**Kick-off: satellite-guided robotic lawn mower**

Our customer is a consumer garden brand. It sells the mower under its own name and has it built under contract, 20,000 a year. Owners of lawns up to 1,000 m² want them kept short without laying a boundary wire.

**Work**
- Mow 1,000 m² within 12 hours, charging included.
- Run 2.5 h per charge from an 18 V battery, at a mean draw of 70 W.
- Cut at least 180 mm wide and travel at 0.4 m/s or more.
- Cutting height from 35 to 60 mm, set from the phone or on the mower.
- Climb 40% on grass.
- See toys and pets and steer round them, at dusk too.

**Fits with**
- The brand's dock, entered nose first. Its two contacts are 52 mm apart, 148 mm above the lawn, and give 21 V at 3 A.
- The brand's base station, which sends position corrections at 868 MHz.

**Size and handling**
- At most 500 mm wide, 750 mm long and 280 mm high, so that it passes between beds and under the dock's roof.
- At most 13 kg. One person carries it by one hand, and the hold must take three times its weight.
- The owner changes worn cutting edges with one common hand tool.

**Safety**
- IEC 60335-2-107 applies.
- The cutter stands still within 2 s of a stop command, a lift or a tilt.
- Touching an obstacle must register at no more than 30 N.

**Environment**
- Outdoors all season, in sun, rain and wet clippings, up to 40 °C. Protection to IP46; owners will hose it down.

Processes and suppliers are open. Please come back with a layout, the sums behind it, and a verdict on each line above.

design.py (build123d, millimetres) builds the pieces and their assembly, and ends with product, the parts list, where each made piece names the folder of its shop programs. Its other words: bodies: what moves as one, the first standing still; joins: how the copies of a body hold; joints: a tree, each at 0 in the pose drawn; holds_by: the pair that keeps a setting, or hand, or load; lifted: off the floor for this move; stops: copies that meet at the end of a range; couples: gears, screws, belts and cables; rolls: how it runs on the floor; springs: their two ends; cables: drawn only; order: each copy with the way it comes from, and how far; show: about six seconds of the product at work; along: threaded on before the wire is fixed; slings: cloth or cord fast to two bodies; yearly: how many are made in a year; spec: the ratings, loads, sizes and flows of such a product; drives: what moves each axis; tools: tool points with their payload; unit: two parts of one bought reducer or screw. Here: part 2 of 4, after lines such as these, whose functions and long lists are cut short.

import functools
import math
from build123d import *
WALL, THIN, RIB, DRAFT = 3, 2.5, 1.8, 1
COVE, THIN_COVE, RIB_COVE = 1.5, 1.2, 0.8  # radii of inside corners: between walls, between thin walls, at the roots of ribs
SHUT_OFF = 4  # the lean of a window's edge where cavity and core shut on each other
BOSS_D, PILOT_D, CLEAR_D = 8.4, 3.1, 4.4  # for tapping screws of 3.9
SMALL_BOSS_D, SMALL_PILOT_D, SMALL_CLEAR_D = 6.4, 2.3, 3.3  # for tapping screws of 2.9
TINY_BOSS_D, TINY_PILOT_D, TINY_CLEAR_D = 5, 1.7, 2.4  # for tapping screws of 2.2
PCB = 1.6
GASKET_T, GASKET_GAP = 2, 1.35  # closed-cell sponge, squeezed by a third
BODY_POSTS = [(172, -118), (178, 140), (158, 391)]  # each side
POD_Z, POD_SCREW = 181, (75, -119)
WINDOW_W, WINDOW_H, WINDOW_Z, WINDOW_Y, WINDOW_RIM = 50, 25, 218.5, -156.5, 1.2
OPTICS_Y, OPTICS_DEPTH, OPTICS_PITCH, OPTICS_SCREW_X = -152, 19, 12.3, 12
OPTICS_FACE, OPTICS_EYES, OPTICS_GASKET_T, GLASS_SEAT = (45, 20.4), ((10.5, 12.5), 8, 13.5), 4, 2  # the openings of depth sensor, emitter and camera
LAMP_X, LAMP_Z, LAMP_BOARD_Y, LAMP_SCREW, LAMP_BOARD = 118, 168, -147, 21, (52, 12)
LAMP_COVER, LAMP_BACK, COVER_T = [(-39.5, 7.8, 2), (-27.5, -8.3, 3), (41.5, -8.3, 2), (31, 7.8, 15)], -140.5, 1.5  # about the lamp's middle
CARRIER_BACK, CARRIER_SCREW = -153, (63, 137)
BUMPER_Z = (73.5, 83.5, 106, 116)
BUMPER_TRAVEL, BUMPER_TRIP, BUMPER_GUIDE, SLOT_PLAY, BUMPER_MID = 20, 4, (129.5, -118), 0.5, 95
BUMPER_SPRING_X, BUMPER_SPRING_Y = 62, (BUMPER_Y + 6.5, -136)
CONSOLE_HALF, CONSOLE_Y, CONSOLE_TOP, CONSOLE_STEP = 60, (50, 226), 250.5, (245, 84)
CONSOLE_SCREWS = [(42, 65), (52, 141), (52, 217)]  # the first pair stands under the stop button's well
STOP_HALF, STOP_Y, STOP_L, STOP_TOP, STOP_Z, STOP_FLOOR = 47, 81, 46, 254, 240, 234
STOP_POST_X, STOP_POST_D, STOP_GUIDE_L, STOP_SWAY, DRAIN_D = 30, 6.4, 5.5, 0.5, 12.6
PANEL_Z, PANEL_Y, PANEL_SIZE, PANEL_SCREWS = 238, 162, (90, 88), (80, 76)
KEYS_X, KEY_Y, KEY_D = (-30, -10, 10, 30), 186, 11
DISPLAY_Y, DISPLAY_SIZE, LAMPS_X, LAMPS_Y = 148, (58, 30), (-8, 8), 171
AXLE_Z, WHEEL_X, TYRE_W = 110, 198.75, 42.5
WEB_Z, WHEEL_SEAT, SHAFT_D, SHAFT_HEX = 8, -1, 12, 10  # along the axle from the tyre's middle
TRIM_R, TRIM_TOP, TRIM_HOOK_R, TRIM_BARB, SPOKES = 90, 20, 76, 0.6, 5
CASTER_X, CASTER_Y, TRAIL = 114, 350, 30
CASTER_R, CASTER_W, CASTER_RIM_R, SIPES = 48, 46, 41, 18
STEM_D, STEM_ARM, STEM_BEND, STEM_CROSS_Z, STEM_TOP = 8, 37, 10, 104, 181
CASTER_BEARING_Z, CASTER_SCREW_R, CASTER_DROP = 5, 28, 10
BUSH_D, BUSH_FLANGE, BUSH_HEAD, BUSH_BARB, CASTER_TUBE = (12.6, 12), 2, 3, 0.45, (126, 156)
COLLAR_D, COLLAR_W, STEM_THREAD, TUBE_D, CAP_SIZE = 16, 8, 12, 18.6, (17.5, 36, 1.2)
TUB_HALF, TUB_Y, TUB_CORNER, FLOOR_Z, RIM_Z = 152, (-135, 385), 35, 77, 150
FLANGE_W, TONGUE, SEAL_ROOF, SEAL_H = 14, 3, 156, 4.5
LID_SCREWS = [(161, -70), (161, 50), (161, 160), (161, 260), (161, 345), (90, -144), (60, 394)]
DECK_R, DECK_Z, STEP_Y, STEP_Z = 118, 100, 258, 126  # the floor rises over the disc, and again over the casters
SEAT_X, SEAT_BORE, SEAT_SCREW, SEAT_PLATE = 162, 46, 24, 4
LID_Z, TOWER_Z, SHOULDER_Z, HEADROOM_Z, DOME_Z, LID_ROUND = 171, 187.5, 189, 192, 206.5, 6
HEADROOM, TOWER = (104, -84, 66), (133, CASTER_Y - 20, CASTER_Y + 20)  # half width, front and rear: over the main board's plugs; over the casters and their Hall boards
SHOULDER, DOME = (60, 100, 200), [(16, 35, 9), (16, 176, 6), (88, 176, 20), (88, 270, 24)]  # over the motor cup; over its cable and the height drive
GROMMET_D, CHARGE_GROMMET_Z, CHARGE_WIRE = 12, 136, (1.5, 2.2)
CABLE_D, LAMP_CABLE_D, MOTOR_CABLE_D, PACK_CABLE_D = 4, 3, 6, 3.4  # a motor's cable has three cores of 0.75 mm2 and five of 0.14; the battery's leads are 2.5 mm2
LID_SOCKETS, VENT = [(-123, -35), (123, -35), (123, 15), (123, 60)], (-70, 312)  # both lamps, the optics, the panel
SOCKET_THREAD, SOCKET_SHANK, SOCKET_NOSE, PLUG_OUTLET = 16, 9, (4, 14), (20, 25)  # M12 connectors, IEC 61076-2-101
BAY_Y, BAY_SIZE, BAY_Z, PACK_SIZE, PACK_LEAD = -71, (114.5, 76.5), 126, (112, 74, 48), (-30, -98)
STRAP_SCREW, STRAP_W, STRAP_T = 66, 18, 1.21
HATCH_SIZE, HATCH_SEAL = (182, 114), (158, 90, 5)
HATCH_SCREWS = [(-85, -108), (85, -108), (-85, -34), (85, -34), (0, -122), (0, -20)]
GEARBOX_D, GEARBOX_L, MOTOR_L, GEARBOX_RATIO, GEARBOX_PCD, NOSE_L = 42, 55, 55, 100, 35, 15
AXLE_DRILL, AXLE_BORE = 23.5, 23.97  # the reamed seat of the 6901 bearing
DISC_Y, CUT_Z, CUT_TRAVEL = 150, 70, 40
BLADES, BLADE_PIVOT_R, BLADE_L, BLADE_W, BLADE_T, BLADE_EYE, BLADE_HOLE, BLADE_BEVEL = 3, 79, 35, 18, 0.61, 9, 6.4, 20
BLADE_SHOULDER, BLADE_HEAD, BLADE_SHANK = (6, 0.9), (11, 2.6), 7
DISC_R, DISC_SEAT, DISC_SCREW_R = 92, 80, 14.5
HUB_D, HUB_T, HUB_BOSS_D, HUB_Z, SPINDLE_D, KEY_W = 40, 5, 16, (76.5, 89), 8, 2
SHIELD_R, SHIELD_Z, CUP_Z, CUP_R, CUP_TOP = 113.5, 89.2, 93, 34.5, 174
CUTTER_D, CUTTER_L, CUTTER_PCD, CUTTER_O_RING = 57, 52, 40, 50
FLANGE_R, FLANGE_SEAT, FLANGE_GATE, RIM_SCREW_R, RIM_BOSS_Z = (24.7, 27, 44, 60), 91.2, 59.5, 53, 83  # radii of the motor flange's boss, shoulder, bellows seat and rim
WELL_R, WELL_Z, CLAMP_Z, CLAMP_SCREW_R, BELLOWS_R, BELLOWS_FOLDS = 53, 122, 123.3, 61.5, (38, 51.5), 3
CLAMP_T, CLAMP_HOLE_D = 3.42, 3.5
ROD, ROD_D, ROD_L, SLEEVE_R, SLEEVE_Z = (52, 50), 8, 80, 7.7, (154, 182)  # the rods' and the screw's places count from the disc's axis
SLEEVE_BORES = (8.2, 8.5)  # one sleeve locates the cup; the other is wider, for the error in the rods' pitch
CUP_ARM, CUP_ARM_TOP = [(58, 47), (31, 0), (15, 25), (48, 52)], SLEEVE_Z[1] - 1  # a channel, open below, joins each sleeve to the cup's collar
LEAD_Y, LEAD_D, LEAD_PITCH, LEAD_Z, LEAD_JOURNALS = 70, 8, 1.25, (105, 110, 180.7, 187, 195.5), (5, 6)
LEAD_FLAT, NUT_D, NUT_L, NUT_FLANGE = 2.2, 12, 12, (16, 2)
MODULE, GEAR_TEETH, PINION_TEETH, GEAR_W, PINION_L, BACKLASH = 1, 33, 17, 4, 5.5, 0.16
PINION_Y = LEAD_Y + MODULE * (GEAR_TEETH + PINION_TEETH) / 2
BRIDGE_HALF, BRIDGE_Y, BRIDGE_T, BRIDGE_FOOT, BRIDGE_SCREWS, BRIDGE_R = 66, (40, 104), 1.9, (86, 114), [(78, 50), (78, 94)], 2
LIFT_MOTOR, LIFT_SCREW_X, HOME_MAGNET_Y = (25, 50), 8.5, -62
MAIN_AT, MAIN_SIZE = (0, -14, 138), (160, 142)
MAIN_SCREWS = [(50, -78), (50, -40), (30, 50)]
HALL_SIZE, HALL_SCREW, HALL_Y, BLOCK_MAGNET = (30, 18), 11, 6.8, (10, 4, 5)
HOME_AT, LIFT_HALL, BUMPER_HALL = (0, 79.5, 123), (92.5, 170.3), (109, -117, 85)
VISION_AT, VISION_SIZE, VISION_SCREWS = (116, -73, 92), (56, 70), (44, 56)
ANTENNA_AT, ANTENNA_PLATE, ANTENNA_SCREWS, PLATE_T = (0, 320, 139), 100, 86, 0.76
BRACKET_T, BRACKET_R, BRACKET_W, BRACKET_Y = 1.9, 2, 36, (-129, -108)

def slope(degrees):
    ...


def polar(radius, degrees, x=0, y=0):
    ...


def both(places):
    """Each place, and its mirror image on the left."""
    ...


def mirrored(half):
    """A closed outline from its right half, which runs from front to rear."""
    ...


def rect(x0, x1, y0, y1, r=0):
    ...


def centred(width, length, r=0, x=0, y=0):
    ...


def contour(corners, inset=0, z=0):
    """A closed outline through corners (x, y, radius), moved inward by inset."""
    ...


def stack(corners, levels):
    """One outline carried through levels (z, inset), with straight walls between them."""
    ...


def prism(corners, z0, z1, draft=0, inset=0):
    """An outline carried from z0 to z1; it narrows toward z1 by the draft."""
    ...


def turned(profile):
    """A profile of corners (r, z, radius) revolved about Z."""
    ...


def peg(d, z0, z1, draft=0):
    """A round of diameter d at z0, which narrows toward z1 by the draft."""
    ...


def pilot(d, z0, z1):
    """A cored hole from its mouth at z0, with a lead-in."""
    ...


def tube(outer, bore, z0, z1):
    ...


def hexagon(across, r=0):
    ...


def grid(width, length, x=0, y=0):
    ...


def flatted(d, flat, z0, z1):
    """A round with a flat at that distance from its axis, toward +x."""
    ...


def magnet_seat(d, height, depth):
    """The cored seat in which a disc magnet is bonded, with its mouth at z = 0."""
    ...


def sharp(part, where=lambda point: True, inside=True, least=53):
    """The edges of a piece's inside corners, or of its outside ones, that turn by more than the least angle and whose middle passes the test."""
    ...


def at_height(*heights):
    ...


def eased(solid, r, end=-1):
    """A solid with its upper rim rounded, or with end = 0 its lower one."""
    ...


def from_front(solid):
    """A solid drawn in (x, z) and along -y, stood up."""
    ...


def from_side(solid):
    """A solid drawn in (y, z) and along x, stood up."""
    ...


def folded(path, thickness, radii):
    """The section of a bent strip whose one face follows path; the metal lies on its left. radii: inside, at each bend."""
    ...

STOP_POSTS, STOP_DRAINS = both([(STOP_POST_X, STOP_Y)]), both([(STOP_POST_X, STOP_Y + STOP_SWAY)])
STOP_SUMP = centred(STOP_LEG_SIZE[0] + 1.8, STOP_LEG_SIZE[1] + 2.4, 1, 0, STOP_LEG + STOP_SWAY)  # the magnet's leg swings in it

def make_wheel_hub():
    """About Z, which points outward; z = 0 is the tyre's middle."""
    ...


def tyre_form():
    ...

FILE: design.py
def make_tyre():
    with BuildPart() as tyre:
        add(tyre_form())
        add(make_wheel_hub(), mode=Mode.SUBTRACT)
    return tyre.part


def trim_windows():
    """They reach down to the hooks' barbs."""
    window = [(30, -8, 4), (TRIM_HOOK_R, -34, 7), (TRIM_HOOK_R, 34, 7), (30, 8, 4)]
    return [Rot(0, 0, 360 / SPOKES * k) * prism(window, WEB_Z, TRIM_TOP + 1, -SHUT_OFF) for k in range(SPOKES)]


def make_wheel_trim():
    seat, under, barb, tip = WEB_Z + WALL, TRIM_TOP - THIN, TRIM_HOOK_R - TRIM_BARB, WEB_Z - 2.6
    with BuildPart() as trim:
        add(turned([(0, under), (TRIM_R - 3, under, 1.5), (TRIM_R - 2, seat), (TRIM_R, seat), (TRIM_R - 0.16, TRIM_TOP, 4.5), (0, TRIM_TOP)]))
        with PolarLocations(0, SPOKES):
            add(Solid.make_loft([contour(rect(barb, TRIM_HOOK_R + back, -half, half), 0, z) for z, back, half in ((tip, 1.4, 4), (under + 1, 2.4, 4.15))], ruled=True))  # its back leans with the window's edge
            add(from_front(prism([(barb - 1, WEB_Z - 0.6), (barb, WEB_Z - 0.6), (TRIM_HOOK_R + 0.2, tip - 0.1), (barb - 1, tip - 0.1)], -5, 5)), mode=Mode.SUBTRACT)
        add(trim_windows(), mode=Mode.SUBTRACT)
    return trim.part


def make_caster_tyre():
    half = CASTER_W / 2
    with BuildPart() as tyre:
        with BuildSketch(Plane.XZ):
            with BuildLine():
                side = [(CASTER_RIM_R - 3, 0), (CASTER_RIM_R - 3, 1.5), (CASTER_RIM_R - 0.4, 1.5), (CASTER_RIM_R - 0.15, half), (CASTER_R - 6.5, half)]
                Polyline(*side)
                Spline(side[-1], (CASTER_R - 3.2, half - 4.5), (CASTER_R, 0), tangents=[(1, -0.1), (0, -1)])
                mirror(about=Plane.XZ)
            make_face()
        revolve(axis=Axis.Z)
        for row, side in enumerate((1, -1)):  # staggered sipes
            with PolarLocations(0, SIPES, 180 / SIPES * row):
                add(from_front(prism([(CASTER_R - 0.7, side * 1.5), (CASTER_R - 2.6, side * 15), (CASTER_R + 1, side * 15), (CASTER_R + 1, side * 1.5)], -0.6, 0.6)), mode=Mode.SUBTRACT)
    return tyre.part


CASTER_FACE = CASTER_W / 2 - 0.5


def make_caster_half():
    """Its joint face lies on z = 0; two screws go in from each side."""
    face, seat = CASTER_FACE, CASTER_BEARING_Z + 7
    with BuildPart() as half:
        add(turned([(11.4, 0), (13.4, 0), (13.6, seat), (15.4, seat), (15.6, face - THIN), (CASTER_RIM_R - 2.8, face - THIN), (CASTER_RIM_R - 2.5, 1.4), (CASTER_RIM_R, 1.4), (CASTER_RIM_R - 0.3, face),
                    (13.2, face), (13, seat + THIN), (9.2, seat + THIN), (9.4, seat), (10.93, seat), (10.995, CASTER_BEARING_Z), (11.3, CASTER_BEARING_Z - 1)]))
        with PolarLocations(CASTER_SCREW_R, 2):
            add(peg(10, 0, face - 1, -DRAFT))
            add(turned([(0, -1), (SMALL_CLEAR_D / 2, -1), (SMALL_CLEAR_D / 2, WALL), (3.1, WALL), (3.4, face), (0, face)]), mode=Mode.SUBTRACT)
        with PolarLocations(CASTER_SCREW_R, 2, 90):
            add(peg(SMALL_BOSS_D, 0, face - 1, -0.6))
            add(pilot(SMALL_PILOT_D, 0, face - THIN), mode=Mode.SUBTRACT)
    return half.part


STEM_PATH = [(-CASTER_W / 2 + 0.5, TRAIL, CASTER_R), (STEM_ARM, TRAIL, CASTER_R), (STEM_ARM, 0, STEM_CROSS_Z), (0, 0, STEM_CROSS_Z), (0, 0, STEM_TOP)]


def make_caster_stem():
    """About the swivel's axis, at its height in the mower."""
    with BuildPart() as stem:
        with BuildLine() as path:
            FilletPolyline(*STEM_PATH, radius=STEM_BEND)
        with BuildSketch(Plane(STEM_PATH[0], z_dir=(1, 0, 0))):
            Circle(STEM_D / 2)
        sweep(path=path.line)
        chamfer([stem.edges().sort_by(Axis.X)[0], stem.edges().sort_by(Axis.Z)[-1]], 0.5)
    return stem.part


def make_caster_bush():
    """Its flange lies under z = 0. Two barbed fingers snap out over the tube, and the stem then keeps them apart."""
    foot, neck, bore = BUSH_D[0] / 2 - 0.04, BUSH_D[1] / 2 - 0.04, STEM_D / 2 + 0.15
    length = CASTER_TUBE[1] - CASTER_TUBE[0]
    catch, top = length + 0.25, length + BUSH_HEAD
    with BuildPart() as barbs:
        add(turned([(neck - 1, catch - 0.03), (BUSH_D[1] / 2 + BUSH_BARB, catch), (BUSH_D[1] / 2 + BUSH_BARB, catch + 0.5), (neck - 0.1, top - 0.3), (neck - 1, top - 0.3)]))
        add(prism(centred(7, 20), length, top), mode=Mode.INTERSECT)
    with BuildPart() as bush:
        add(turned([(bore + 0.5, -BUSH_FLANGE), (8.5, 0.2 - BUSH_FLANGE), (8.5, -0.12), (foot, 0), (neck, length), (neck, top - 0.5), (neck - 0.4, top - 0.05), (bore, top), (bore, 0.5 - BUSH_FLANGE)]))
        add(barbs.part)
        add(prism(centred(20, 2), top - 13, top + 1), mode=Mode.SUBTRACT)
    return bush.part


# ---- Tub, lid and hatch

TUB = rect(-TUB_HALF, TUB_HALF, *TUB_Y, TUB_CORNER)
DECK_TOP, STEP_TOP, FLOOR_TOP = DECK_Z + WALL, STEP_Z + WALL, FLOOR_Z + WALL
ROD_PLACES, LEAD_PLACE = both([(ROD[0], DISC_Y + ROD[1])]), (0, DISC_Y + LEAD_Y)
CLAMP_SCREWS = [polar(CLAMP_SCREW_R, 60 * k, 0, DISC_Y) for k in range(6)]
BRIDGE_PLACES = both([(x, DISC_Y + y) for x, y in BRIDGE_SCREWS])
HALL_PLACES = [Pos(*HOME_AT), *[Pos(side * LIFT_HALL[0], CASTER_Y, LIFT_HALL[1]) * Rot(0, 0, -90 * side) for side in (-1, 1)]]
BUMPER_HALL_SCREWS = both([(BUMPER_HALL[0] + x, BUMPER_HALL[1]) for x in (-HALL_SCREW, HALL_SCREW)])
AXLES = [Pos(side * SEAT_X, 0, AXLE_Z) * Rot(0, 90 * side, 0) for side in (-1, 1)]


def tub_recesses(grow):
    """What rises into the floor from below: the room of the disc, the step over the casters and the battery's bay."""
    deck = mirrored([(DECK_R, DISC_Y - DECK_R, DECK_R), (DECK_R, STEP_Y + 20)])
    shapes = [(deck, DECK_Z), (rect(-200, 200, STEP_Y, 420), STEP_Z), (centred(*BAY_SIZE, 5, 0, BAY_Y), BAY_Z)]
    return [eased(prism(shape, FLOOR_Z - 2, top + grow, DRAFT, -grow), COVE + grow) for shape, top in shapes]


def pillar(base, top, boss, pilot_d):
    """A tall boss, cored from below: its body and its two holes."""
    neck, r = top - 11, boss / 2 + 1.2
    foot = r + (neck - base) * slope(DRAFT)
    body = turned([(0, base + 1), (foot, base + 1), (r, neck - 1), (boss / 2 + 0.1, neck + 1), (boss / 2, top), (0, top)])
    return body, [peg(2 * foot - 4, base, neck - 1.5, DRAFT), pilot(pilot_d, top, top - 9)]


def tub_bosses():
    """Bodies and holes of all that is screwed to the tub from above or below."""
    bodies, holes = [], []

    def stand(places, body, *cored):
        bodies.extend(Pos(x, y) * body for x, y in places)
        holes.extend(Pos(x, y) * hole for x, y in places for hole in cored)

    def boss(places, floor, top, d=SMALL_BOSS_D, pilot_d=SMALL_PILOT_D):
        stand(places, peg(d, top, floor - 1, -DRAFT), pilot(pilot_d, top, floor - 0.5))

    def blind(places, depth, d, pilot_d):
        stand(places, peg(d, FLOOR_Z + depth + 2, FLOOR_Z + 1, -DRAFT), pilot(pilot_d, FLOOR_Z, FLOOR_Z + depth))

    def tall(places, base, top, d, pilot_d):
        body, cored = pillar(base, top, d, pilot_d)
        stand(places, body, *cored)

    boss(both(MAIN_SCREWS[:2]), BAY_Z + WALL, MAIN_AT[2])
    tall(both(MAIN_SCREWS[2:]), DECK_Z, MAIN_AT[2], SMALL_BOSS_D, SMALL_PILOT_D)
    boss(BUMPER_HALL_SCREWS, FLOOR_TOP, BUMPER_HALL[2], TINY_BOSS_D, TINY_PILOT_D)
    boss(grid(*VISION_SCREWS, *VISION_AT[:2]), FLOOR_TOP, VISION_AT[2])
    boss(grid(ANTENNA_SCREWS, ANTENNA_SCREWS, *ANTENNA_AT[:2]), STEP_TOP, ANTENNA_AT[2])
    boss(CLAMP_SCREWS, DECK_TOP, CLAMP_Z)
    boss(BRIDGE_PLACES, DECK_TOP - 1, BRIDGE_FOOT[1], BOSS_D, PILOT_D)
    for place, base in zip(HALL_PLACES, (DECK_Z, STEP_Z, STEP_Z)):
        tall([tuple((place * Pos(side * HALL_SCREW, 0)).position)[:2] for side in (-1, 1)], base, place.position.Z, TINY_BOSS_D, TINY_PILOT_D)
    blind(HATCH_SCREWS, 10, BOSS_D, PILOT_D)
    blind(both([BUMPER_GUIDE]), 9.5, BOSS_D, PILOT_D)
    blind(both([(STRAP_SCREW, BAY_Y)]), 9.5, SMALL_BOSS_D, SMALL_PILOT_D)
    stand(both(LID_SCREWS), peg(BOSS_D, RIM_Z - 13.5, RIM_Z - 1, -DRAFT), pilot(PILOT_D, RIM_Z, RIM_Z - 11))
    return bodies, holes


def motor_seat():
    """The collar and screw bosses round a gearmotor, about its axis; and the holes in them."""
    depth, r = TUB_HALF - SEAT_X - 2.5, SEAT_BORE / 2
    with BuildPart() as seat:
        add(peg(SEAT_BORE + 7.6, 0, depth, -DRAFT))
        with PolarLocations(0, 4, 45):
            add(prism(rect(r, SEAT_SCREW * math.sqrt(2), -0.9, 0.9), -1, depth, -DRAFT))
        with GridLocations(2 * SEAT_SCREW, 2 * SEAT_SCREW, 2, 2):
            add(peg(BOSS_D, 0, depth, -DRAFT))
    bore = turned([(0, 0), (r + 1.9, 0), (r + 1.6, -0.4), (r + 1.6, -2.7), (r + 0.25, -2.7), (r + 0.1, depth - 3), (0, depth - 3)])
    return seat.part, [bore, *[Pos(*place) * pilot(PILOT_D, 0, -10.5) for place in grid(2 * SEAT_SCREW, 2 * SEAT_SCREW)]]


TUB_LEAN = (RIM_Z - FLOOR_Z) * slope(DRAFT)


def tub_room():
    return stack(TUB, [(FLOOR_TOP, TUB_LEAN + WALL), (RIM_Z + TONGUE + 1, WALL - 0.1)])


def make_tub():
    bodies, holes = tub_bosses()
    seat, seat_holes = motor_seat()
    tube_z0, tube_z1 = CASTER_TUBE
    rod_foot, socket_top = SLEEVE_Z[1] - ROD_L, SLEEVE_Z[0] - CUT_TRAVEL  # each rod is pressed down onto its socket's floor
    wall_y, cradles = -TUB_Y[0], [side * (MAIN_SIZE[0] / 2 - 2.5) for side in (-1, 1)]
    with BuildPart() as hollow:
        add(tub_room())
        for recess in tub_recesses(WALL):
            add(recess, mode=Mode.SUBTRACT)
    with BuildPart() as tub:
        add(stack(TUB, [(FLOOR_Z, TUB_LEAN + 2.5), (FLOOR_Z + 2.5, TUB_LEAN), (RIM_Z - WALL - 0.5, 0.06), (RIM_Z - WALL, -FLANGE_W + 0.05), (RIM_Z, -FLANGE_W)]))
        add(prism(TUB, RIM_Z, RIM_Z + TONGUE, 3))
        for recess in tub_recesses(0):
            add(recess, mode=Mode.SUBTRACT)
        add(hollow.part, mode=Mode.SUBTRACT)
        fillet(sharp(tub.part, lambda point: point.Z < RIM_Z - 1), COVE)
        fillet(sharp(tub.part, at_height(RIM_Z)), RIB_COVE)

        # the well of the cutter, the sockets of its rods and screw, the casters' tubes and the motors' cradles
        parts = [Pos(0, DISC_Y) * peg(2 * WELL_R + 6, DECK_Z + 1, WELL_Z, DRAFT), Pos(*LEAD_PLACE) * peg(22, DECK_Z + 1, LEAD_Z[1] + 1, DRAFT)]
        parts += [Pos(*place) * peg(ROD_D + 6.4, DECK_Z + 1, socket_top, DRAFT) for place in ROD_PLACES]
        parts += [Pos(*place) * peg(TUBE_D, STEP_Z + 1, tube_z1, 0.6) for place in both([(CASTER_X, CASTER_Y)])]
        parts += [prism(centred(2.8, 60, 0, x, 0), FLOOR_Z + 1, MAIN_AT[2], 0.55) for x in cradles]  # their horns back the main board's sockets
        add(parts)
        fillet(sharp(tub.part), RIB_COVE)
        add([prism(rect(x - 1.1, x + 1.1, 2.5 - wall_y, BAY_Y - BAY_SIZE[1] / 2 - 0.8), FLOOR_Z + 1, BUMPER_MID + 5, 0.6) for x, in both([(BUMPER_SPRING_X - 7,)])])  # struts behind the bumper's pads
        add([prism(centred(RIB + 0.4, 46, 0, x, y), STEP_Z + 1, tube_z1 - 12, 0.6) for x, y in both([(CASTER_X, CASTER_Y)])])
        add(bodies)
        add([axle * seat for axle in AXLES])
        ears = []
        for x, y in both(BODY_POSTS):  # ears under the body's posts
            way = math.degrees(math.atan2(y - min(max(y, TUB_Y[0] + TUB_CORNER), TUB_Y[1] - TUB_CORNER), x - math.copysign(TUB_HALF - TUB_CORNER, x)))
            reach = math.dist((x, y), (math.copysign(TUB_HALF - TUB_CORNER, x), min(max(y, TUB_Y[0] + TUB_CORNER), TUB_Y[1] - TUB_CORNER))) - TUB_CORNER + 1.8
            ear = Pos(x, y) * Rot(0, 0, way)
            ears.append(ear * prism([(-16, -9), (7, -7, 6), (7, 7, 6), (-16, 9)], RIM_Z, RIM_Z - WALL + 0.2, DRAFT))
            gusset = prism(rect(-reach, 1, -1, 1), RIM_Z - 1, RIM_Z - 14, 0.6) & from_front(prism([(-reach - 1, RIM_Z), (-reach - 1, RIM_Z - 13.5), (0.5, RIM_Z - 2.5), (0.5, RIM_Z)], -2, 2))
            ears += [ear * Pos(0, side * 5.6) * gusset for side in (-1, 1)]
        add(ears)

        # in front: the springs' spigots and the contact carrier's bosses
        spring, carrier = both([(BUMPER_SPRING_X, 0, BUMPER_MID)]), both([(CARRIER_SCREW[0], 0, CARRIER_SCREW[1])])
        pad = -BUMPER_SPRING_Y[1]
        add([Pos(*place) * from_front(turned([(0, wall_y - 2), (9.6, wall_y - 2), (9.5, pad), (4.6, pad), (4.4, pad + 11), (3.9, pad + 12), (0, pad + 12)])) for place in spring]
            + [Pos(*place) * from_front(peg(BOSS_D, -CARRIER_BACK, wall_y - 2, -DRAFT)) for place in carrier])
        holes += [Pos(*place) * from_front(peg(5.2, pad + 12, wall_y - 0.5, DRAFT)) for place in spring]
        holes += [Pos(*place) * from_front(pilot(PILOT_D, -CARRIER_BACK, wall_y)) for place in carrier]
        holes += [Pos(0, 0, CHARGE_GROMMET_Z) * from_front(peg(GROMMET_D, wall_y - 6, wall_y + 2))]

        holes += [axle * hole for axle in AXLES for hole in seat_holes]
        r = GEARBOX_D / 2 + 0.3
        holes += [Pos(x, 0, AXLE_Z) * from_side(prism([(-r, -r, r - 0.3), (r, -r, r - 0.3), (r + 0.6, 30), (-r - 0.6, 30)], -3, 3)) for x in cradles]
        holes += [Pos(0, DISC_Y) * peg(2 * WELL_R, DECK_Z - 1, WELL_Z + 1, DRAFT), prism(centred(18, 12, 3, *PACK_LEAD), BAY_Z - 1, BAY_Z + WALL + 1)]
        holes += [Pos(*LEAD_PLACE) * turned([(0, DECK_TOP), (6, DECK_TOP), (6, LEAD_Z[0]), (7.98, LEAD_Z[0]), (7.98, LEAD_Z[1]), (8.5, LEAD_Z[1] + 1), (0, LEAD_Z[1] + 1)])]
        holes += [Pos(*place) * turned([(0, rod_foot), (ROD_D / 2 - 0.04, rod_foot), (ROD_D / 2 - 0.04, socket_top - 1), (ROD_D / 2 + 0.4, socket_top), (0, socket_top)]) for place in ROD_PLACES]
        foot, neck = (d / 2 for d in BUSH_D)
        holes += [Pos(*place) * turned([(0, tube_z0), (foot + 0.4, tube_z0), (foot, tube_z0 + 0.6), (neck, tube_z1), (0, tube_z1)]) for place in both([(CASTER_X, CASTER_Y)])]
        holes += [Pos(*place) * peg(CLEAR_D, RIM_Z - 5, RIM_Z + 1) for place in both(BODY_POSTS)]
        add(holes, mode=Mode.SUBTRACT)
    return tub.part


def make_lid():
    domes = [(rect(-half, half, front, rear, r), top) for (half, front, rear), r, top in ((HEADROOM, 16, HEADROOM_Z), (SHOULDER, 24, SHOULDER_Z), (TOWER, 18, TOWER_Z))] + [(mirrored(DOME), DOME_Z)]
    channel = SEAL_ROOF + THIN
    with BuildPart() as hollow:
        add(eased(stack(TUB, [(RIM_Z - 1, 6.5), (LID_Z - THIN, 7.3)]), LID_ROUND - THIN))
        for some in (domes[-1:], domes[:-1]):
            add([eased(stack(dome, [(LID_Z - 5, THIN - 0.2), (top - THIN, THIN + 2.2)]), LID_ROUND - THIN) for dome, top in some])
            fillet(sharp(hollow.part), THIN_COVE + THIN)
        add(prism(centred(2 * TUB_HALF, RIB, 0, 0, 295), LID_Z, LID_Z - 7, DRAFT), mode=Mode.SUBTRACT)
    with BuildPart() as lid:
        add(stack(TUB, [(RIM_Z, -FLANGE_W), (RIM_Z + WALL, -FLANGE_W + 0.05)]))
        add(prism(TUB, RIM_Z + 1, channel, DRAFT, -3.6))
        add(eased(stack(TUB, [(RIM_Z + 2, 4), (LID_Z, 4.8)]), LID_ROUND))
        for some in (domes[-1:], domes[:-1]):
            add([eased(stack(dome, [(LID_Z - 1, 0.2), (top, 2.3)]), LID_ROUND) for dome, top in some])
            fillet(sharp(lid.part), THIN_COVE)
        add(hollow.part, mode=Mode.SUBTRACT)
        add(prism(TUB, RIM_Z - 1, SEAL_ROOF, DRAFT, -1.1) - prism(TUB, RIM_Z + 1.5, SEAL_ROOF + 1, -DRAFT, 4.1), mode=Mode.SUBTRACT)
        fillet(sharp(lid.part, at_height(SEAL_ROOF)), THIN_COVE)
        fillet(sharp(lid.part), RIB_COVE)
        with Locations(*both(LID_SCREWS)):
            add(peg(CLEAR_D, RIM_Z - 1, RIM_Z + 4), mode=Mode.SUBTRACT)
        with Locations(*LID_SOCKETS):
            add(peg(SOCKET_THREAD + 0.2, LID_Z - 4, LID_Z + 1), mode=Mode.SUBTRACT)
        with Locations(VENT):
            add(peg(GROMMET_D, LID_Z - 4, LID_Z + 1), mode=Mode.SUBTRACT)
    return lid.part


HATCH_Z = FLOOR_Z - GASKET_GAP
HATCH_GASKET = [centred(HATCH_SEAL[0] - 2 * inset, HATCH_SEAL[1] - 2 * inset, 8 - inset) for inset in (0, HATCH_SEAL[2])]
LID_SEAL = [centred(2 * TUB_HALF - 2 * inset, TUB_Y[1] - TUB_Y[0] - 2 * inset, TUB_CORNER - inset) for inset in ((WALL - SEAL_H) / 2, (WALL + SEAL_H) / 2)]
CONSOLE_L, CONSOLE_MID = CONSOLE_Y[1] - CONSOLE_Y[0], sum(CONSOLE_Y) / 2
CONSOLE_GASKET = [centred(2 * CONSOLE_HALF, CONSOLE_L, 10), rect(4 - CONSOLE_HALF, CONSOLE_HALF - 4, STOP_Y + 14 - CONSOLE_MID, CONSOLE_L / 2 - 4, 6), [(x, y - CONSOLE_MID, r) for x, y, r in STOP_SUMP]]
GASKET_HOLES = [(x, y - CONSOLE_MID, d) for places, d in ((STOP_DRAINS, DRAIN_D), (both(CONSOLE_SCREWS[:1]), SMALL_BOSS_D + 0.4)) for x, y in places]
OPTICS_GASKET = [centred(*OPTICS_FACE, 1.5), centred(*OPTICS_EYES[0], 0.5, -OPTICS_PITCH)]
OPTICS_HOLES = [(0, 0, OPTICS_EYES[1]), (OPTICS_PITCH, 0, OPTICS_EYES[2])]
COVER_HOLES = [(0, 0, LAMP_CABLE_D + 0.1)]


def make_hatch():
    pan = centred(HATCH_SEAL[0] - 2 * HATCH_SEAL[2] - 1, HATCH_SEAL[1] - 2 * HATCH_SEAL[2] - 1, 3, 0, BAY_Y)
    with BuildPart() as hatch:
        add(prism(centred(*HATCH_SIZE, 8, 0, BAY_Y), HATCH_Z, HATCH_Z - WALL, DRAFT))
        add(prism(pan, HATCH_Z - 1, HATCH_Z - 3.3 - THIN, 5, -THIN))
        add(prism(pan, HATCH_Z + 0.1, HATCH_Z - 3.3, 5), mode=Mode.SUBTRACT)
        with Locations(*HATCH_SCREWS):  # pads that set the gasket's squeeze
            add(peg(BOSS_D, HATCH_Z - 1, FLOOR_Z, DRAFT))
            add(peg(CLEAR_D, HATCH_Z - 4, FLOOR_Z + 1), mode=Mode.SUBTRACT)
    return hatch.part


def flat_ring(outlines, thickness, holes=()):
    with BuildPart() as ring:
        add(prism(outlines[0], 0, thickness))
        add([*(prism(opening, -1, thickness + 1) for opening in outlines[1:]), *(Pos(x, y) * peg(d, -1, thickness + 1) for x, y, d in holes)], mode=Mode.SUBTRACT)
    return ring.part


def make_lid_seal():
    return flat_ring(LID_SEAL, SEAL_H)


def make_hatch_gasket():
    return flat_ring(HATCH_GASKET, GASKET_T)


def make_console_gasket():
    return flat_ring(CONSOLE_GASKET, GASKET_T, GASKET_HOLES)


def make_optics_gasket():
    """It seals the optics to the glass, and keeps the emitter's light from the two cameras."""
    return flat_ring(OPTICS_GASKET, OPTICS_GASKET_T, OPTICS_HOLES)


def make_lamp_cover():
    """Turned over, it fits the left lamp; the lead is bonded into its hole."""
    return flat_ring([LAMP_COVER], COVER_T, COVER_HOLES)


def plate(width, length, r, thickness, holes, d):
    """A flat rounded rectangle with screw holes."""
    with BuildPart() as flat:
        with BuildSketch():
            RectangleRounded(width, length, r)
            with Locations(*holes):
                Circle(d / 2, mode=Mode.SUBTRACT)
        extrude(amount=thickness)
    return flat.part


STRAP_L = 2 * STRAP_SCREW + 12


def make_strap():
    return plate(STRAP_L, STRAP_W, 3, STRAP_T, both([(STRAP_SCREW, 0)]), SMALL_CLEAR_D)


def make_ground_plate():
    return plate(ANTENNA_PLATE, ANTENNA_PLATE, 5, PLATE_T, grid(ANTENNA_SCREWS, ANTENNA_SCREWS), SMALL_CLEAR_D)


def make_bumper_guide():
    """A flanged sleeve in the slot of a bumper arm; it stands against the floor at z = 0."""
    drop = FLOOR_Z - BUMPER_Z[0]
    with BuildPart() as guide:
        add(turned([(CLEAR_D / 2, 0), (BOSS_D / 2 - 0.4, 0), (BOSS_D / 2, -0.4), (BOSS_D / 2, -drop), (8, -drop), (8, -drop - 1.6), (CLEAR_D / 2, -drop - 1.6)]))
    return guide.part


def make_axle_housing():
    """About the axle; z = 0 lies on the gearbox and on the tub's collar."""
    r = SEAT_BORE / 2
    with BuildPart() as rib:
        add(prism(rect(13.5, 28, -1, 1), SEAT_PLATE - 1, NOSE_L, DRAFT))
        add(from_front(prism([(13, 0), (29, 0), (29, SEAT_PLATE + 0.4), (13, NOSE_L - 1.5)], -2, 2)), mode=Mode.INTERSECT)
    with BuildPart() as housing:
        add(prism(centred(2 * SEAT_SCREW + 12, 2 * SEAT_SCREW + 12, 6), 0, SEAT_PLATE, DRAFT))
        add(turned([(GEARBOX_D / 2 + 0.2, 1), (GEARBOX_D / 2 + 0.3, -5), (r - 0.4, -5), (r, -4), (r, 1)]))
        add(peg(29, 1, NOSE_L, 0.6))
        with PolarLocations(0, 4, 45):
            add(rib.part)
        fillet(sharp(housing.part), RIB_COVE)
        # seats of the gearbox's pilot, the 6901 bearing and the 12 x 22 lip seal
        add(turned([(0, 0), (12.9, 0), (12.55, 0.4), (12.55, 1.6), (AXLE_BORE / 2, 2), (AXLE_BORE / 2, 8), (AXLE_DRILL / 2, 8), (10, 9.05), (10, 10),
                    (10.98, 10), (10.98, NOSE_L - 0.6), (11.4, NOSE_L), (0, NOSE_L)]), mode=Mode.SUBTRACT)
        with PolarLocations(GEARBOX_PCD / 2, 4):
            add([peg(3.4, -0.5, SEAT_PLATE + 1), peg(5.8, SEAT_PLATE, SEAT_PLATE + 1, -DRAFT)], mode=Mode.SUBTRACT)  # each head's seat is kept flat
        with GridLocations(2 * SEAT_SCREW, 2 * SEAT_SCREW, 2, 2):
            add(peg(CLEAR_D, -1, SEAT_PLATE + 1), mode=Mode.SUBTRACT)
    return housing.part


# ---- Cutter; these pieces are built about the disc's axis, at their heights in the mower

CLAMP_GAP = CLAMP_Z - WELL_Z
NUT_Z = CUP_TOP - NUT_L
DISC_SCREWS = [polar(DISC_SCREW_R, 60 + 120 * k) for k in range(3)]

def make_motor_cup():
    z0, z1 = SLEEVE_Z
    under, rods = CUP_TOP - WALL, both([ROD])
    carrier = mirrored([(7, HOME_MAGNET_Y - 7, 6), (12, -30), (36, 0), (ROD[0] + 14, ROD[1] + 5.5, 10), (10, LEAD_Y + 10, 8)])
    arms = [[(side * x, y) for x, y in CUP_ARM] for side in (-1, 1)]
    with BuildPart() as hollow:
        add([prism(arm, under, CUP_ARM_TOP - WALL, DRAFT, THIN) for arm in arms])
        add([peg(2 * CUP_R, CUP_Z, z1, -DRAFT), *[Pos(*place) * peg(2 * SLEEVE_R, under, z1, -DRAFT) for place in rods]], mode=Mode.SUBTRACT)
        fillet(sharp(hollow.part, lambda point: point.Z > under + 1, False, 30), THIN_COVE)
    with BuildPart() as cup:
        add(peg(2 * CUP_R, CUP_Z, CUP_TOP, -DRAFT))
        add([prism(carrier, under, CUP_TOP, DRAFT), peg(2 * CUP_R + 8, under, CUP_TOP, DRAFT)])
        with Locations(*rods):
            add(turned([(0, z0), (7.4, z0), (SLEEVE_R, under), (7.5, z1), (0, z1)]))
        add([Pos(0, LEAD_Y) * peg(NUT_D + 5, NUT_Z, under + 1, -DRAFT), Pos(0, HOME_MAGNET_Y) * peg(10, under + 1, CUP_TOP + 2, DRAFT)])
        add([peg(2 * CUP_R + 4, CUP_TOP, CUP_ARM_TOP, DRAFT), *[prism(arm, CUP_TOP, CUP_ARM_TOP, DRAFT) for arm in arms]])  # collar and arms
        fillet(sharp(cup.part, lambda point: CUP_TOP - 1 < point.Z < CUP_ARM_TOP - 1 and point.Y > HOME_MAGNET_Y + 10, True, 20), THIN_COVE)
        for a, b in [((0, LEAD_Y - 9), (0, CUP_R)), (rods[0], rods[1])]:  # ribs on the carrier
            run = Vector(b) - Vector(a)
            add(Plane((*a, 0), run, (0, 0, 1)) * prism(rect(0, run.length, -1, 1), CUP_TOP - 1, z1 - 2, DRAFT))
        add(hollow.part, mode=Mode.SUBTRACT)
        add(peg(2 * (CUP_R - THIN), CUP_Z + WALL, z1, -DRAFT), mode=Mode.SUBTRACT)
        add(peg(2 * FLANGE_R[0] + 0.3, CUP_Z - 1, CUP_Z + 4), mode=Mode.SUBTRACT)
        add(peg(CUTTER_O_RING + 5, CUP_Z + WALL - 1.55, CUP_Z + WALL + 1), mode=Mode.SUBTRACT)  # rebate of the motor's O-ring
        for place, bore in zip(rods, SLEEVE_BORES):
            add(Pos(*place) * turned([(0, z0), (bore / 2 + 0.5, z0), (bore / 2, z0 + 0.5), (bore / 2, z1 - 0.5), (bore / 2 + 0.5, z1), (0, z1)]), mode=Mode.SUBTRACT)
        add([Pos(0, LEAD_Y) * turned([(0, NUT_Z), (NUT_D / 2 + 0.4, NUT_Z), (NUT_D / 2 - 0.02, NUT_Z + 3), (NUT_D / 2 - 0.02, CUP_TOP), (0, CUP_TOP)]), Pos(0, HOME_MAGNET_Y, under) * magnet_seat(6, 3, 3.4)], mode=Mode.SUBTRACT)
    return cup.part


def make_bellows():
    inner, outer = BELLOWS_R
    top, bottom, steps = WELL_Z + 0.15, CUP_Z - 0.15, 2 * BELLOWS_FOLDS + 1
    path = [(outer + 2, top)] + [((inner - 0.6, outer + 0.6)[k % 2], top - (top - bottom) * (k + 1) / (steps + 0.6)) for k in range(steps - 1)] + [(inner - 3, bottom)]
    with BuildPart() as bellows:
        add(turned(folded(path[::-1], 1, [0.5] * (len(path) - 2))))
        add([tube(2 * WELL_R + 9, 2 * outer - 2, WELL_Z - 0.15, CLAMP_Z + 0.15), tube(2 * inner + 1, 55, CUP_Z - CLAMP_GAP - 0.15, CUP_Z + 0.15)])
    return bellows.part


CLAMP, CLAMP_HOLES = hexagon(2 * WELL_R + 11, 6), [(0, 0, 2 * WELL_R - 5), *[(x, y - DISC_Y, CLAMP_HOLE_D) for x, y in CLAMP_SCREWS]]
RIM_SCREWS = [polar(RIM_SCREW_R, 90 * k) for k in range(4)]


def make_bellows_clamp():
    """Its underside lies on z = 0."""
    return flat_ring([CLAMP], CLAMP_T, CLAMP_HOLES)


def make_motor_flange():
    """It bears on the motor's face, metal on metal, and leads its heat to the air that the disc stirs; its steps hold the cup's floor, the bellows and the shield."""
    (boss, shoulder, seat, rim), top, under = FLANGE_R, CUP_Z - CLAMP_GAP, SHIELD_Z - THIN
    with BuildPart() as flange:
        add(turned([(11.35, FLANGE_SEAT), (boss, FLANGE_SEAT, 1), (boss + 2, top - THIN, 1), (seat - 3.5, top - THIN, 1), (seat - 1, under, 1), (rim, under), (rim - 0.1, SHIELD_Z), (seat, SHIELD_Z, 0.5), (seat - 0.1, top),
                    (shoulder, top, 0.5), (shoulder - 0.4, CUP_Z), (boss, CUP_Z), (boss - 0.1, CUP_Z + WALL), (11.15, CUP_Z + WALL)]))
        add(prism(rect(FLANGE_GATE, rim + 1, -10, 10), under, SHIELD_Z, -DRAFT), mode=Mode.SUBTRACT)  # the flat at which the gate is trimmed
        with PolarLocations(CUTTER_PCD / 2, 4, 45):
            add(peg(4.8, FLANGE_SEAT, CUP_Z + WALL, 2), mode=Mode.SUBTRACT)
        with Locations(*RIM_SCREWS):
            add(peg(7.4, under + 1, RIM_BOSS_Z, 2))
            add(peg(3, RIM_BOSS_Z, SHIELD_Z), mode=Mode.SUBTRACT)
    return flange.part


def make_shield():
    top, rim, bore = CUP_Z - CLAMP_GAP, CUT_Z + 2, FLANGE_R[2] + 0.5
    with BuildPart() as shield:
        add(turned([(bore + 0.1, SHIELD_Z), (70, SHIELD_Z, 20), (SHIELD_R - 3.4, SHIELD_Z - 7, 3), (SHIELD_R - THIN, rim), (SHIELD_R, rim), (SHIELD_R - 1.1, top - 7.4, 5.5), (70.2, top, 22), (bore, top)]))
        with Locations(*RIM_SCREWS):
            add(peg(3.6, SHIELD_Z - 1, CUP_Z), mode=Mode.SUBTRACT)
    return shield.part


def make_disc_hub():
    z0, z1 = HUB_Z
    r, boss, bore = HUB_D / 2, HUB_BOSS_D / 2, SPINDLE_D / 2
    with BuildPart() as hub:
        with BuildSketch(Plane.XZ):
            Polygon((bore, z0), (boss - 0.5, z0), (boss, z0 + 0.5), (boss, DISC_SEAT), (r, DISC_SEAT), (r, DISC_SEAT + HUB_T), (boss, DISC_SEAT + HUB_T), (boss, z1 - 0.5), (boss - 0.5, z1), (bore + 0.5, z1), (bore, z1 - 0.5), align=None)
        revolve(axis=Axis.Z)
        with BuildSketch(Plane.XY.offset(z0)):
            with Locations(*DISC_SCREWS):
                Circle(2)
            Rectangle(bore + 1, KEY_W, align=(Align.MIN, Align.CENTER))  # keyway, DIN 6885
        extrude(amount=z1 - z0, mode=Mode.SUBTRACT)
    return hub.part


BLADE_SEAT = CUT_Z - 0.1 + BLADE_SHOULDER[1]


def make_disc():
    rim, under = BLADE_SEAT + 0.4, DISC_SEAT - WALL
    with BuildPart() as disc:
        add(turned([(HUB_BOSS_D / 2 + 0.1, under), (24, under, 10), (58, rim, 20), (DISC_R, rim), (DISC_R - 0.12, rim + 7), (DISC_R - THIN, rim + 7), (DISC_R - THIN - 0.3, rim + WALL), (58.3, rim + WALL, 17), (24.3, DISC_SEAT, 13),
                    (HUB_BOSS_D / 2 + 0.1, DISC_SEAT)]))
        with PolarLocations(BLADE_PIVOT_R, BLADES):
            add(peg(10.4, BLADE_SEAT, BLADE_SEAT + 10, DRAFT))
            add(turned([(0, BLADE_SEAT), (2.48, BLADE_SEAT), (2.48, BLADE_SEAT + 6), (2.2, BLADE_SEAT + 6), (2.2, BLADE_SEAT + 8), (0, BLADE_SEAT + 8)]), mode=Mode.SUBTRACT)
        with Locations(*DISC_SCREWS):
            add(peg(4.5, under - 1, DISC_SEAT + 1), mode=Mode.SUBTRACT)
    return disc.part


BLADE = rect(-BLADE_EYE, BLADE_L - BLADE_EYE, -BLADE_W / 2, BLADE_W / 2)


def make_blade():
    """About its pivot; both long edges are ground."""
    run = BLADE_T / slope(BLADE_BEVEL)
    with BuildPart() as blade:
        with BuildSketch(Plane.YZ.offset(-BLADE_EYE)):
            Polygon(*mirrored([(BLADE_W / 2, 0), (BLADE_W / 2 - run, BLADE_T)]), align=None)
        extrude(amount=BLADE_L)
        Cylinder(BLADE_HOLE / 2, 4, mode=Mode.SUBTRACT)
    return blade.part


BLADE_TIP, BLADE_RELIEF = -BLADE_SHOULDER[1] - BLADE_SHANK, (3, -BLADE_SHOULDER[1] - 1.6)
BLADE_SCREW = [(0, BLADE_TIP), (1.6, BLADE_TIP), (2, BLADE_TIP + 0.5), (2, BLADE_RELIEF[1]), (BLADE_RELIEF[0] / 2, BLADE_RELIEF[1]), (BLADE_RELIEF[0] / 2, -BLADE_SHOULDER[1]), (BLADE_SHOULDER[0] / 2, -BLADE_SHOULDER[1]),
               (BLADE_SHOULDER[0] / 2, 0), (BLADE_HEAD[0] / 2, 0), (BLADE_HEAD[0] / 2, 1), (3.2, BLADE_HEAD[1]), (0, BLADE_HEAD[1])]
BLADE_SOCKET = (3, 2)


def make_blade_screw():
    with BuildPart() as screw:
        add(turned(BLADE_SCREW))
        add(prism(hexagon(BLADE_SOCKET[0]), BLADE_HEAD[1] - BLADE_SOCKET[1], BLADE_HEAD[1]), mode=Mode.SUBTRACT)
    return screw.part


# ---- Height drive

def make_lead_screw():
    foot, thread, shoulder, flat, top = LEAD_Z
    low, high = LEAD_JOURNALS[0] / 2, LEAD_JOURNALS[1] / 2 - 0.025
    with BuildPart() as screw:
        with BuildSketch(Plane.XZ):
            Polygon((0, foot), (low - 0.4, foot), (low, foot + 0.4), (low, thread), (LEAD_D / 2 - 0.7, thread), (LEAD_D / 2, thread + 0.7), (LEAD_D / 2, shoulder - 0.6), (LEAD_D / 2 - 0.6, shoulder), (high, shoulder),
                    (high, top - 0.4), (high - 0.4, top), (0, top), align=None)
        revolve(axis=Axis.Z)
        add(prism(rect(LEAD_FLAT, 5, -5, 5), flat, top + 1), mode=Mode.SUBTRACT)
    return screw.part


def make_lead_nut():
    """Its flange lies under z = 0; the body is knurled."""
    (d, t), r = NUT_FLANGE, NUT_D / 2
    with BuildPart() as nut:
        with BuildSketch(Plane.XZ):
            Polygon((LEAD_D / 2, -t), (d / 2, -t), (d / 2, 0), (r, 0), (r, NUT_L - 0.5), (r - 0.5, NUT_L), (LEAD_D / 2, NUT_L), align=None)
        revolve(axis=Axis.Z)
    return nut.part


def gear_outline(teeth):
    """Involute teeth of 20 degrees; one points along +y."""
    pitch = MODULE * teeth / 2
    base, tip, root = pitch * math.cos(math.radians(20)), pitch + MODULE, pitch - 1.25 * MODULE

    def half_angle(r):
        roll = math.acos(min(base / r, 1))
        return math.degrees((math.pi * MODULE - BACKLASH) / (4 * pitch) + slope(20) - math.radians(20) - math.tan(roll) + roll)

    radii = [max(base, root + 0.3) + (tip - max(base, root + 0.3)) * (k / 4) ** 1.4 for k in range(5)]
    edges = []
    for k in range(teeth):
        middle = 90 + 360 * k / teeth
        up, down = ([Vector(polar(r, middle + side * half_angle(r))) for r in radii] for side in (-1, 1))
        following = Vector(polar(radii[0], middle + 360 / teeth - half_angle(radii[0])))
        edges += [Edge.make_spline(up), Edge.make_line(up[-1], down[-1]), Edge.make_spline(down[::-1]), Edge.make_three_point_arc(down[0], polar(root, middle + 180 / teeth), following)]
    return Face(Wire(edges))


def make_gear():
    with BuildPart() as gear:
        extrude(gear_outline(GEAR_TEETH), GEAR_W)
        add(turned([(5.2, GEAR_W), (5.4, THIN), (12.4, THIN), (12.6, GEAR_W)]), mode=Mode.SUBTRACT)
        add(peg(10.4, 1, GEAR_W + 2, DRAFT))
        add(flatted(LEAD_JOURNALS[1] - 0.13, LEAD_FLAT - 0.02, -1, 8), mode=Mode.SUBTRACT)
    return gear.part


def make_pinion():
    with BuildPart() as pinion:
        extrude(gear_outline(PINION_TEETH), GEAR_W)
        add(peg(8, 1, PINION_L, DRAFT))
        add(flatted(3.91, 1.47, -1, 8), mode=Mode.SUBTRACT)
    return pinion.part


BRIDGE_Z = SLEEVE_Z[1]
BRIDGE_HOLES = [(x, y, 5.5) for x, y in both([ROD])] + [(0, LEAD_Y, 8), (0, PINION_Y, 7.2)] + [(x, PINION_Y, 3.4) for x, in both([(LIFT_SCREW_X,)])]
BRIDGE_PATH = [(-BRIDGE_FOOT[0], BRIDGE_FOOT[1]), (BRIDGE_T - BRIDGE_HALF, BRIDGE_FOOT[1]), (BRIDGE_T - BRIDGE_HALF, BRIDGE_Z)]


def make_bridge():
    path = BRIDGE_PATH + [(-x, z) for x, z in BRIDGE_PATH[::-1]]
    with BuildPart() as bridge:
        add(from_front(prism(folded(path, BRIDGE_T, [BRIDGE_R] * 4), -BRIDGE_Y[1], -BRIDGE_Y[0])))
        add([Pos(x, y) * peg(d, BRIDGE_Z - 1, BRIDGE_Z + 3) for x, y, d in BRIDGE_HOLES], mode=Mode.SUBTRACT)
        with Locations(*both(BRIDGE_SCREWS)):
            add(peg(CLEAR_D + 0.4, BRIDGE_FOOT[1] - 1, BRIDGE_FOOT[1] + 3), mode=Mode.SUBTRACT)
    return bridge.part


# ---- Sensors, keys and boards

BRACKET_BACK, BRACKET_TOP, BRACKET_HALF = OPTICS_Y + OPTICS_DEPTH, WINDOW_Z + 8, POD_SCREW[0] + 8
BRACKET_HOLES = both([(OPTICS_SCREW_X, 3.4)]) + [(0, 9)]


def make_camera_bracket():
    z0 = POD_Z - BRACKET_T
    with BuildPart() as bracket:
        add(prism(rect(-BRACKET_HALF, BRACKET_HALF, *BRACKET_Y, 3), z0, POD_Z))
        add(from_side(prism(folded([(BRACKET_BACK, BRACKET_TOP), (BRACKET_BACK, z0), (BRACKET_Y[0] + 1, z0)], BRACKET_T, [BRACKET_R]), -BRACKET_W / 2, BRACKET_W / 2)))
        with Locations(*both([POD_SCREW])):
            add(peg(CLEAR_D, z0 - 1, POD_Z + 1), mode=Mode.SUBTRACT)
        add([Pos(x, 0, WINDOW_Z) * from_front(peg(d, -BRACKET_BACK - 3, 1 - BRACKET_BACK)) for x, d in BRACKET_HOLES], mode=Mode.SUBTRACT)
    return bracket.part


def make_keypad():
    """Four keys and two lamp studs on a mat that stands on the panel board; its rim is bonded to the console."""
    roof, board = CONSOLE_TOP - THIN, PANEL_Z + PCB
    mat = rect(-37.5, 37.5, LAMPS_Y - 4.5, KEY_Y + 9.5, 3)
    with BuildPart() as keypad:
        add(prism(mat, board, roof, DRAFT))
        add(prism(mat, board - 1, roof - 1, DRAFT, 1.4), mode=Mode.SUBTRACT)
        with Locations(*[(x, KEY_Y) for x in KEYS_X]):
            add(turned([(0, board + 5.2), (2, board + 5.2), (2.2, roof - 0.5), (KEY_D / 2, roof - 0.5), (KEY_D / 2 - 0.1, CONSOLE_TOP + 0.3, 0.8), (0, CONSOLE_TOP + 0.3)]))
        with Locations(*[(x, LAMPS_Y) for x in LAMPS_X]):
            add(peg(3.4, roof - 0.5, CONSOLE_TOP, DRAFT))
    return keypad.part


ELECTRODE = [(0, -9), (1.2, -9), (1.48, -8.5), (1.48, 0), (2.8, 0), (2.8, 0.6), (2, 1.2), (0, 1.2)]


def make_rain_electrode():
    with BuildPart() as electrode:
        add(turned(ELECTRODE))
    return electrode.part


MAIN_HOLES = [(x, y - MAIN_AT[1]) for x, y in both(MAIN_SCREWS)]
LAMP_HOLES = both([(LAMP_SCREW, 0)])


def make_main_board():
    return plate(*MAIN_SIZE, 3, PCB, MAIN_HOLES, 3.2)


def make_panel_board():
    return plate(*PANEL_SIZE, 2, PCB, grid(*PANEL_SCREWS), 3.2)


def make_hall_board():
    return plate(*HALL_SIZE, 2, PCB, both([(HALL_SCREW, 0)]), TINY_CLEAR_D)


def make_lamp_board():
    return plate(*LAMP_BOARD, 2, PCB, LAMP_HOLES, TINY_CLEAR_D)


# ---- Springs (outside diameter, wire, fitted length, free length, active coils)

BUMPER_SPRING = (12, 1.2, BUMPER_SPRING_Y[1] - BUMPER_SPRING_Y[0], 81.5, 16)
STOP_SPRING = (10.5, 0.7, STOP_TOP - THIN - STOP_FLOOR, 27, 6)


def ring(outer, bore, length):
    with BuildPart() as part:
        with BuildSketch():
            Circle(outer / 2)
            Circle(bore / 2, mode=Mode.SUBTRACT)
        extrude(amount=length)
    return part.part


def make_bumper_spring():
    outer, wire, fitted = BUMPER_SPRING[:3]
    return ring(outer, outer - 2 * wire, fitted)


def make_stop_spring():
    outer, wire, fitted = STOP_SPRING[:3]
    return ring(outer, outer - 2 * wire, fitted)


# ---- Bought parts

def revolved(profile, *holes):
    with BuildPart() as part:
        add(turned(profile))
        if holes:
            add(list(holes), mode=Mode.SUBTRACT)
    return part.part


def make_tapping_screw(d, length):
    r, h = 0.95 * d, 0.83 * d
    return revolved([(0, -length), (0.1 * d, -length), (d / 2, 0.8 * d - length), (d / 2, 0), (r, 0), (r, 0.58 * h), (0.63 * d, h), (0, h)], prism(hexagon(0.7 * d), h / 2, h))


def make_machine_screw(d, length, head, height, crown, key):
    return revolved([(0, -length), (0.39 * d, -length), (d / 2, 0.12 * d - length), (d / 2, 0), (head / 2, 0), (head / 2, height * crown / head / 2), (crown / 2, height), (0, height)], prism(hexagon(key), height * 0.45, height))


def make_lock_nut():
    with BuildPart() as nut:
        add([prism(hexagon(13), 0, 6.8), peg(12.2, 6, 9.2, 15)])
        add(peg(STEM_D, -1, 10), mode=Mode.SUBTRACT)
    return nut.part


def make_collar():
    return revolved(rect(STEM_D / 2, COLLAR_D / 2, 0, COLLAR_W), Pos(0, 0, COLLAR_W / 2) * from_side(peg(4, 0, COLLAR_D)))


def make_grommet(hole, *bores):
    """It is tight in its hole and on each cable; bores: (x, diameter)."""
    r = hole / 2 + 0.4
    return revolved([(0, -1.2), (r, -1.2), (r + 0.8, 0), (r, 0), (r, THIN), (r + 1.6, THIN), (r + 1.2, THIN + 1.5), (0, THIN + 1.5)], *[Pos(x, 0) * peg(d, -2, 5) for x, d in bores])


def make_lid_socket():
    """Its flange stands on z = 0, with the groove of its O-ring."""
    r, (flange, nose_z) = SOCKET_THREAD / 2, SOCKET_NOSE
    return revolved([(0, -SOCKET_SHANK), (r - 0.8, -SOCKET_SHANK), (r, 0.8 - SOCKET_SHANK), (r, 1.55), (r + 2.6, 1.55), (r + 2.6, 0), (r + 4, 0), (r + 4, flange), (6, flange), (6, nose_z), (4.2, nose_z),
                     (4.2, flange + 1), (0, flange + 1)])


def make_socket_nut():
    with BuildPart() as nut:
        add(prism(hexagon(20), 0, 3))
        add(peg(SOCKET_THREAD, -1, 4), mode=Mode.SUBTRACT)
    return nut.part


def make_plug_core():
    """Coupling nut and contacts of the M12 plug, screwed home on its socket; the cable leaves toward +x."""
    (flange, nose_z), (reach, height) = SOCKET_NOSE, PLUG_OUTLET
    with BuildPart() as core:
        add(turned([(6, flange + 2), (7.5, flange + 2), (7.5, nose_z + 3), (3, nose_z + 3), (3, height + 3), (0, height + 3), (0, nose_z), (6, nose_z)]))
        add(Pos(0, 0, height) * from_side(peg(CABLE_D, 0, reach)))
    return core.part


def make_cable_plug():
    """The body that is moulded over the plug's core."""
    nose_z, (reach, height) = SOCKET_NOSE[1], PLUG_OUTLET
    with BuildPart() as cable_plug:
        add(turned([(0, nose_z + 3), (6.5, nose_z + 3), (6.5, height + 6, 3), (0, height + 6)]))
        add(Pos(0, 0, height) * from_side(peg(10, 0, reach, 4)))
        add(make_plug_core(), mode=Mode.SUBTRACT)
    return cable_plug.part


def make_o_ring(bore):
    with BuildPart() as o_ring:
        Torus(bore / 2 + 1, 1)
    return o_ring.part


def make_caster_cap():
    bore, depth, wall = CAP_SIZE
    return revolved([(bore / 2, 0), (bore / 2 + wall, 0), (bore / 2 + wall, depth + wall, 2.2), (0, depth + wall), (0, depth), (bore / 2, depth, 1)])


def make_guide_rod():
    """Its tapped end lies on z = 0."""
    r = ROD_D / 2
    return revolved([(0, -ROD_L), (r - 0.5, -ROD_L), (r, 1.6 - ROD_L), (r, -0.4), (r - 0.4, 0), (2.5, 0), (2.5, -10), (0, -10)])


def make_gearbox_housing():
    r = GEARBOX_D / 2
    return revolved([(3, -GEARBOX_L), (r, -GEARBOX_L), (r, -0.5), (r - 0.5, 0), (12.5, 0), (12.5, 1.6), (11.9, 2), (9.5, 2), (9.5, 0), (6.05, 0), (6.05, -10), (17, -10), (17, 4 - GEARBOX_L), (3, 4 - GEARBOX_L)],
                    *[Pos(*polar(GEARBOX_PCD / 2, 90 * k)) * peg(3, -8, 0) for k in range(4)])


SHAFT_END = WHEEL_X + WHEEL_SEAT - SEAT_X


def make_gearbox_output():
    """The planet carriers, and the shaft with its tapped hexagon."""
    with BuildPart() as output:
        add([turned([(3, -48), (16.5, -48), (16.5, -10.1), (SHAFT_D / 2, -10.1), (SHAFT_D / 2, NOSE_L + 1.5), (5, NOSE_L + 2), (0, NOSE_L + 2), (0, -38), (3, -38)]), prism(hexagon(SHAFT_HEX), NOSE_L + 1, SHAFT_END)])
        add(peg(6, SHAFT_END - 15, SHAFT_END), mode=Mode.SUBTRACT)
    return output.part


def make_wheel_stator():
    r, z1, z0 = GEARBOX_D / 2, -GEARBOX_L, -GEARBOX_L - MOTOR_L
    return revolved([(0, z0), (r - 1, z0), (r, z0 + 1), (r, z1), (2.55, z1), (2.55, z1 - 6), (11, z1 - 6), (11, z0 + 10), (2.55, z0 + 10), (2.55, z0 + 3), (0, z0 + 3)])


def make_wheel_rotor():
    z1, z0 = -GEARBOX_L, -GEARBOX_L - MOTOR_L
    return revolved([(0, z0 + 3.5), (2.5, z0 + 3.5), (2.5, z0 + 10.1), (10.5, z0 + 10.1), (10.5, z1 - 6.1), (2.5, z1 - 6.1), (2.5, -39), (0, -39)])


CUTTER_Z = CUP_Z + WALL


def make_cutter_stator():
    r, z0, z1 = CUTTER_D / 2, CUTTER_Z, CUTTER_Z + CUTTER_L
    return revolved([(5.05, z0 - 2), (11, z0 - 2), (11, z0), (r, z0), (r, z1 - 1.5), (r - 1.5, z1), (0, z1), (0, z1 - 2), (5.05, z1 - 2), (5.05, z1 - 9), (15, z1 - 9), (15, z0 + 9), (5.05, z0 + 9)],
                    *[Pos(*polar(CUTTER_PCD / 2, 45 + 90 * k)) * peg(4, z0, z0 + 9) for k in range(4)])


def make_cutter_rotor():
    z0, z1, end, r = CUTTER_Z, CUTTER_Z + CUTTER_L, HUB_Z[0] + 0.5, SPINDLE_D / 2 - 0.01
    with BuildPart() as rotor:
        add(turned([(2, end), (r - 0.4, end), (r, end + 0.4), (r, HUB_Z[1]), (5, HUB_Z[1]), (5, z0 + 9.1), (14.5, z0 + 9.1), (14.5, z1 - 9.1), (5, z1 - 9.1), (5, z1 - 2.5), (0, z1 - 2.5), (0, end + 11), (2, end + 11)]))
        add(prism(rect(3, r + 0.85, 0.02 - KEY_W / 2, KEY_W / 2 - 0.02), end + 1, HUB_Z[1] - 1))  # its key
    return rotor.part


def make_lift_motor():
    d, length = LIFT_MOTOR
    return revolved([(0, -length), (d / 2 - 0.3, -length), (d / 2 - 0.3, -21), (d / 2, -21), (d / 2, 0), (3.5, 0), (3.5, 2.5), (2.03, 2.5), (2.03, -8), (5, -8), (5, -11), (0, -11)],
                    *[Pos(x, 0) * peg(3, -6, 0) for x, in both([(LIFT_SCREW_X,)])])


def make_lift_shaft():
    return revolved([(0, -10.9), (4.9, -10.9), (4.9, -8.1), (2, -8.1), (2, 11.6), (1.6, 12), (0, 12)], prism(rect(1.5, 3, -3, 3), LEAD_Z[3] - BRIDGE_Z, 13))


def make_battery():
    width, length, height = PACK_SIZE
    with BuildPart() as pack:
        add(prism(centred(width, length, 6), 0, height))
        fillet(pack.edges().filter_by(Plane.XY), 2)
        add(prism(centred(14, 8, 1.5, PACK_LEAD[0], PACK_LEAD[1] - BAY_Y), height - 1, height + 6))  # keyed socket
    return pack.part


def make_pad():
    with BuildPart() as pad:
        Box(90, 30, 1.5, align=(Align.CENTER, Align.CENTER, Align.MIN))
    return pad.part


def make_vision_computer():
    with BuildPart() as computer:
        add(plate(*VISION_SIZE, 3, 2, grid(*VISION_SCREWS), SMALL_CLEAR_D))
        add(prism(centred(VISION_SIZE[0] - 4, VISION_SCREWS[1] - 12, 2), 2, 9))
        with GridLocations(5, 0, 10, 1):  # fins
            add(prism(centred(1.6, VISION_SCREWS[1] - 14), 9, 22))
        with GridLocations(0, VISION_SCREWS[1], 1, 2):  # sockets
            add(prism(centred(16, 6), 2, 10))
    return computer.part
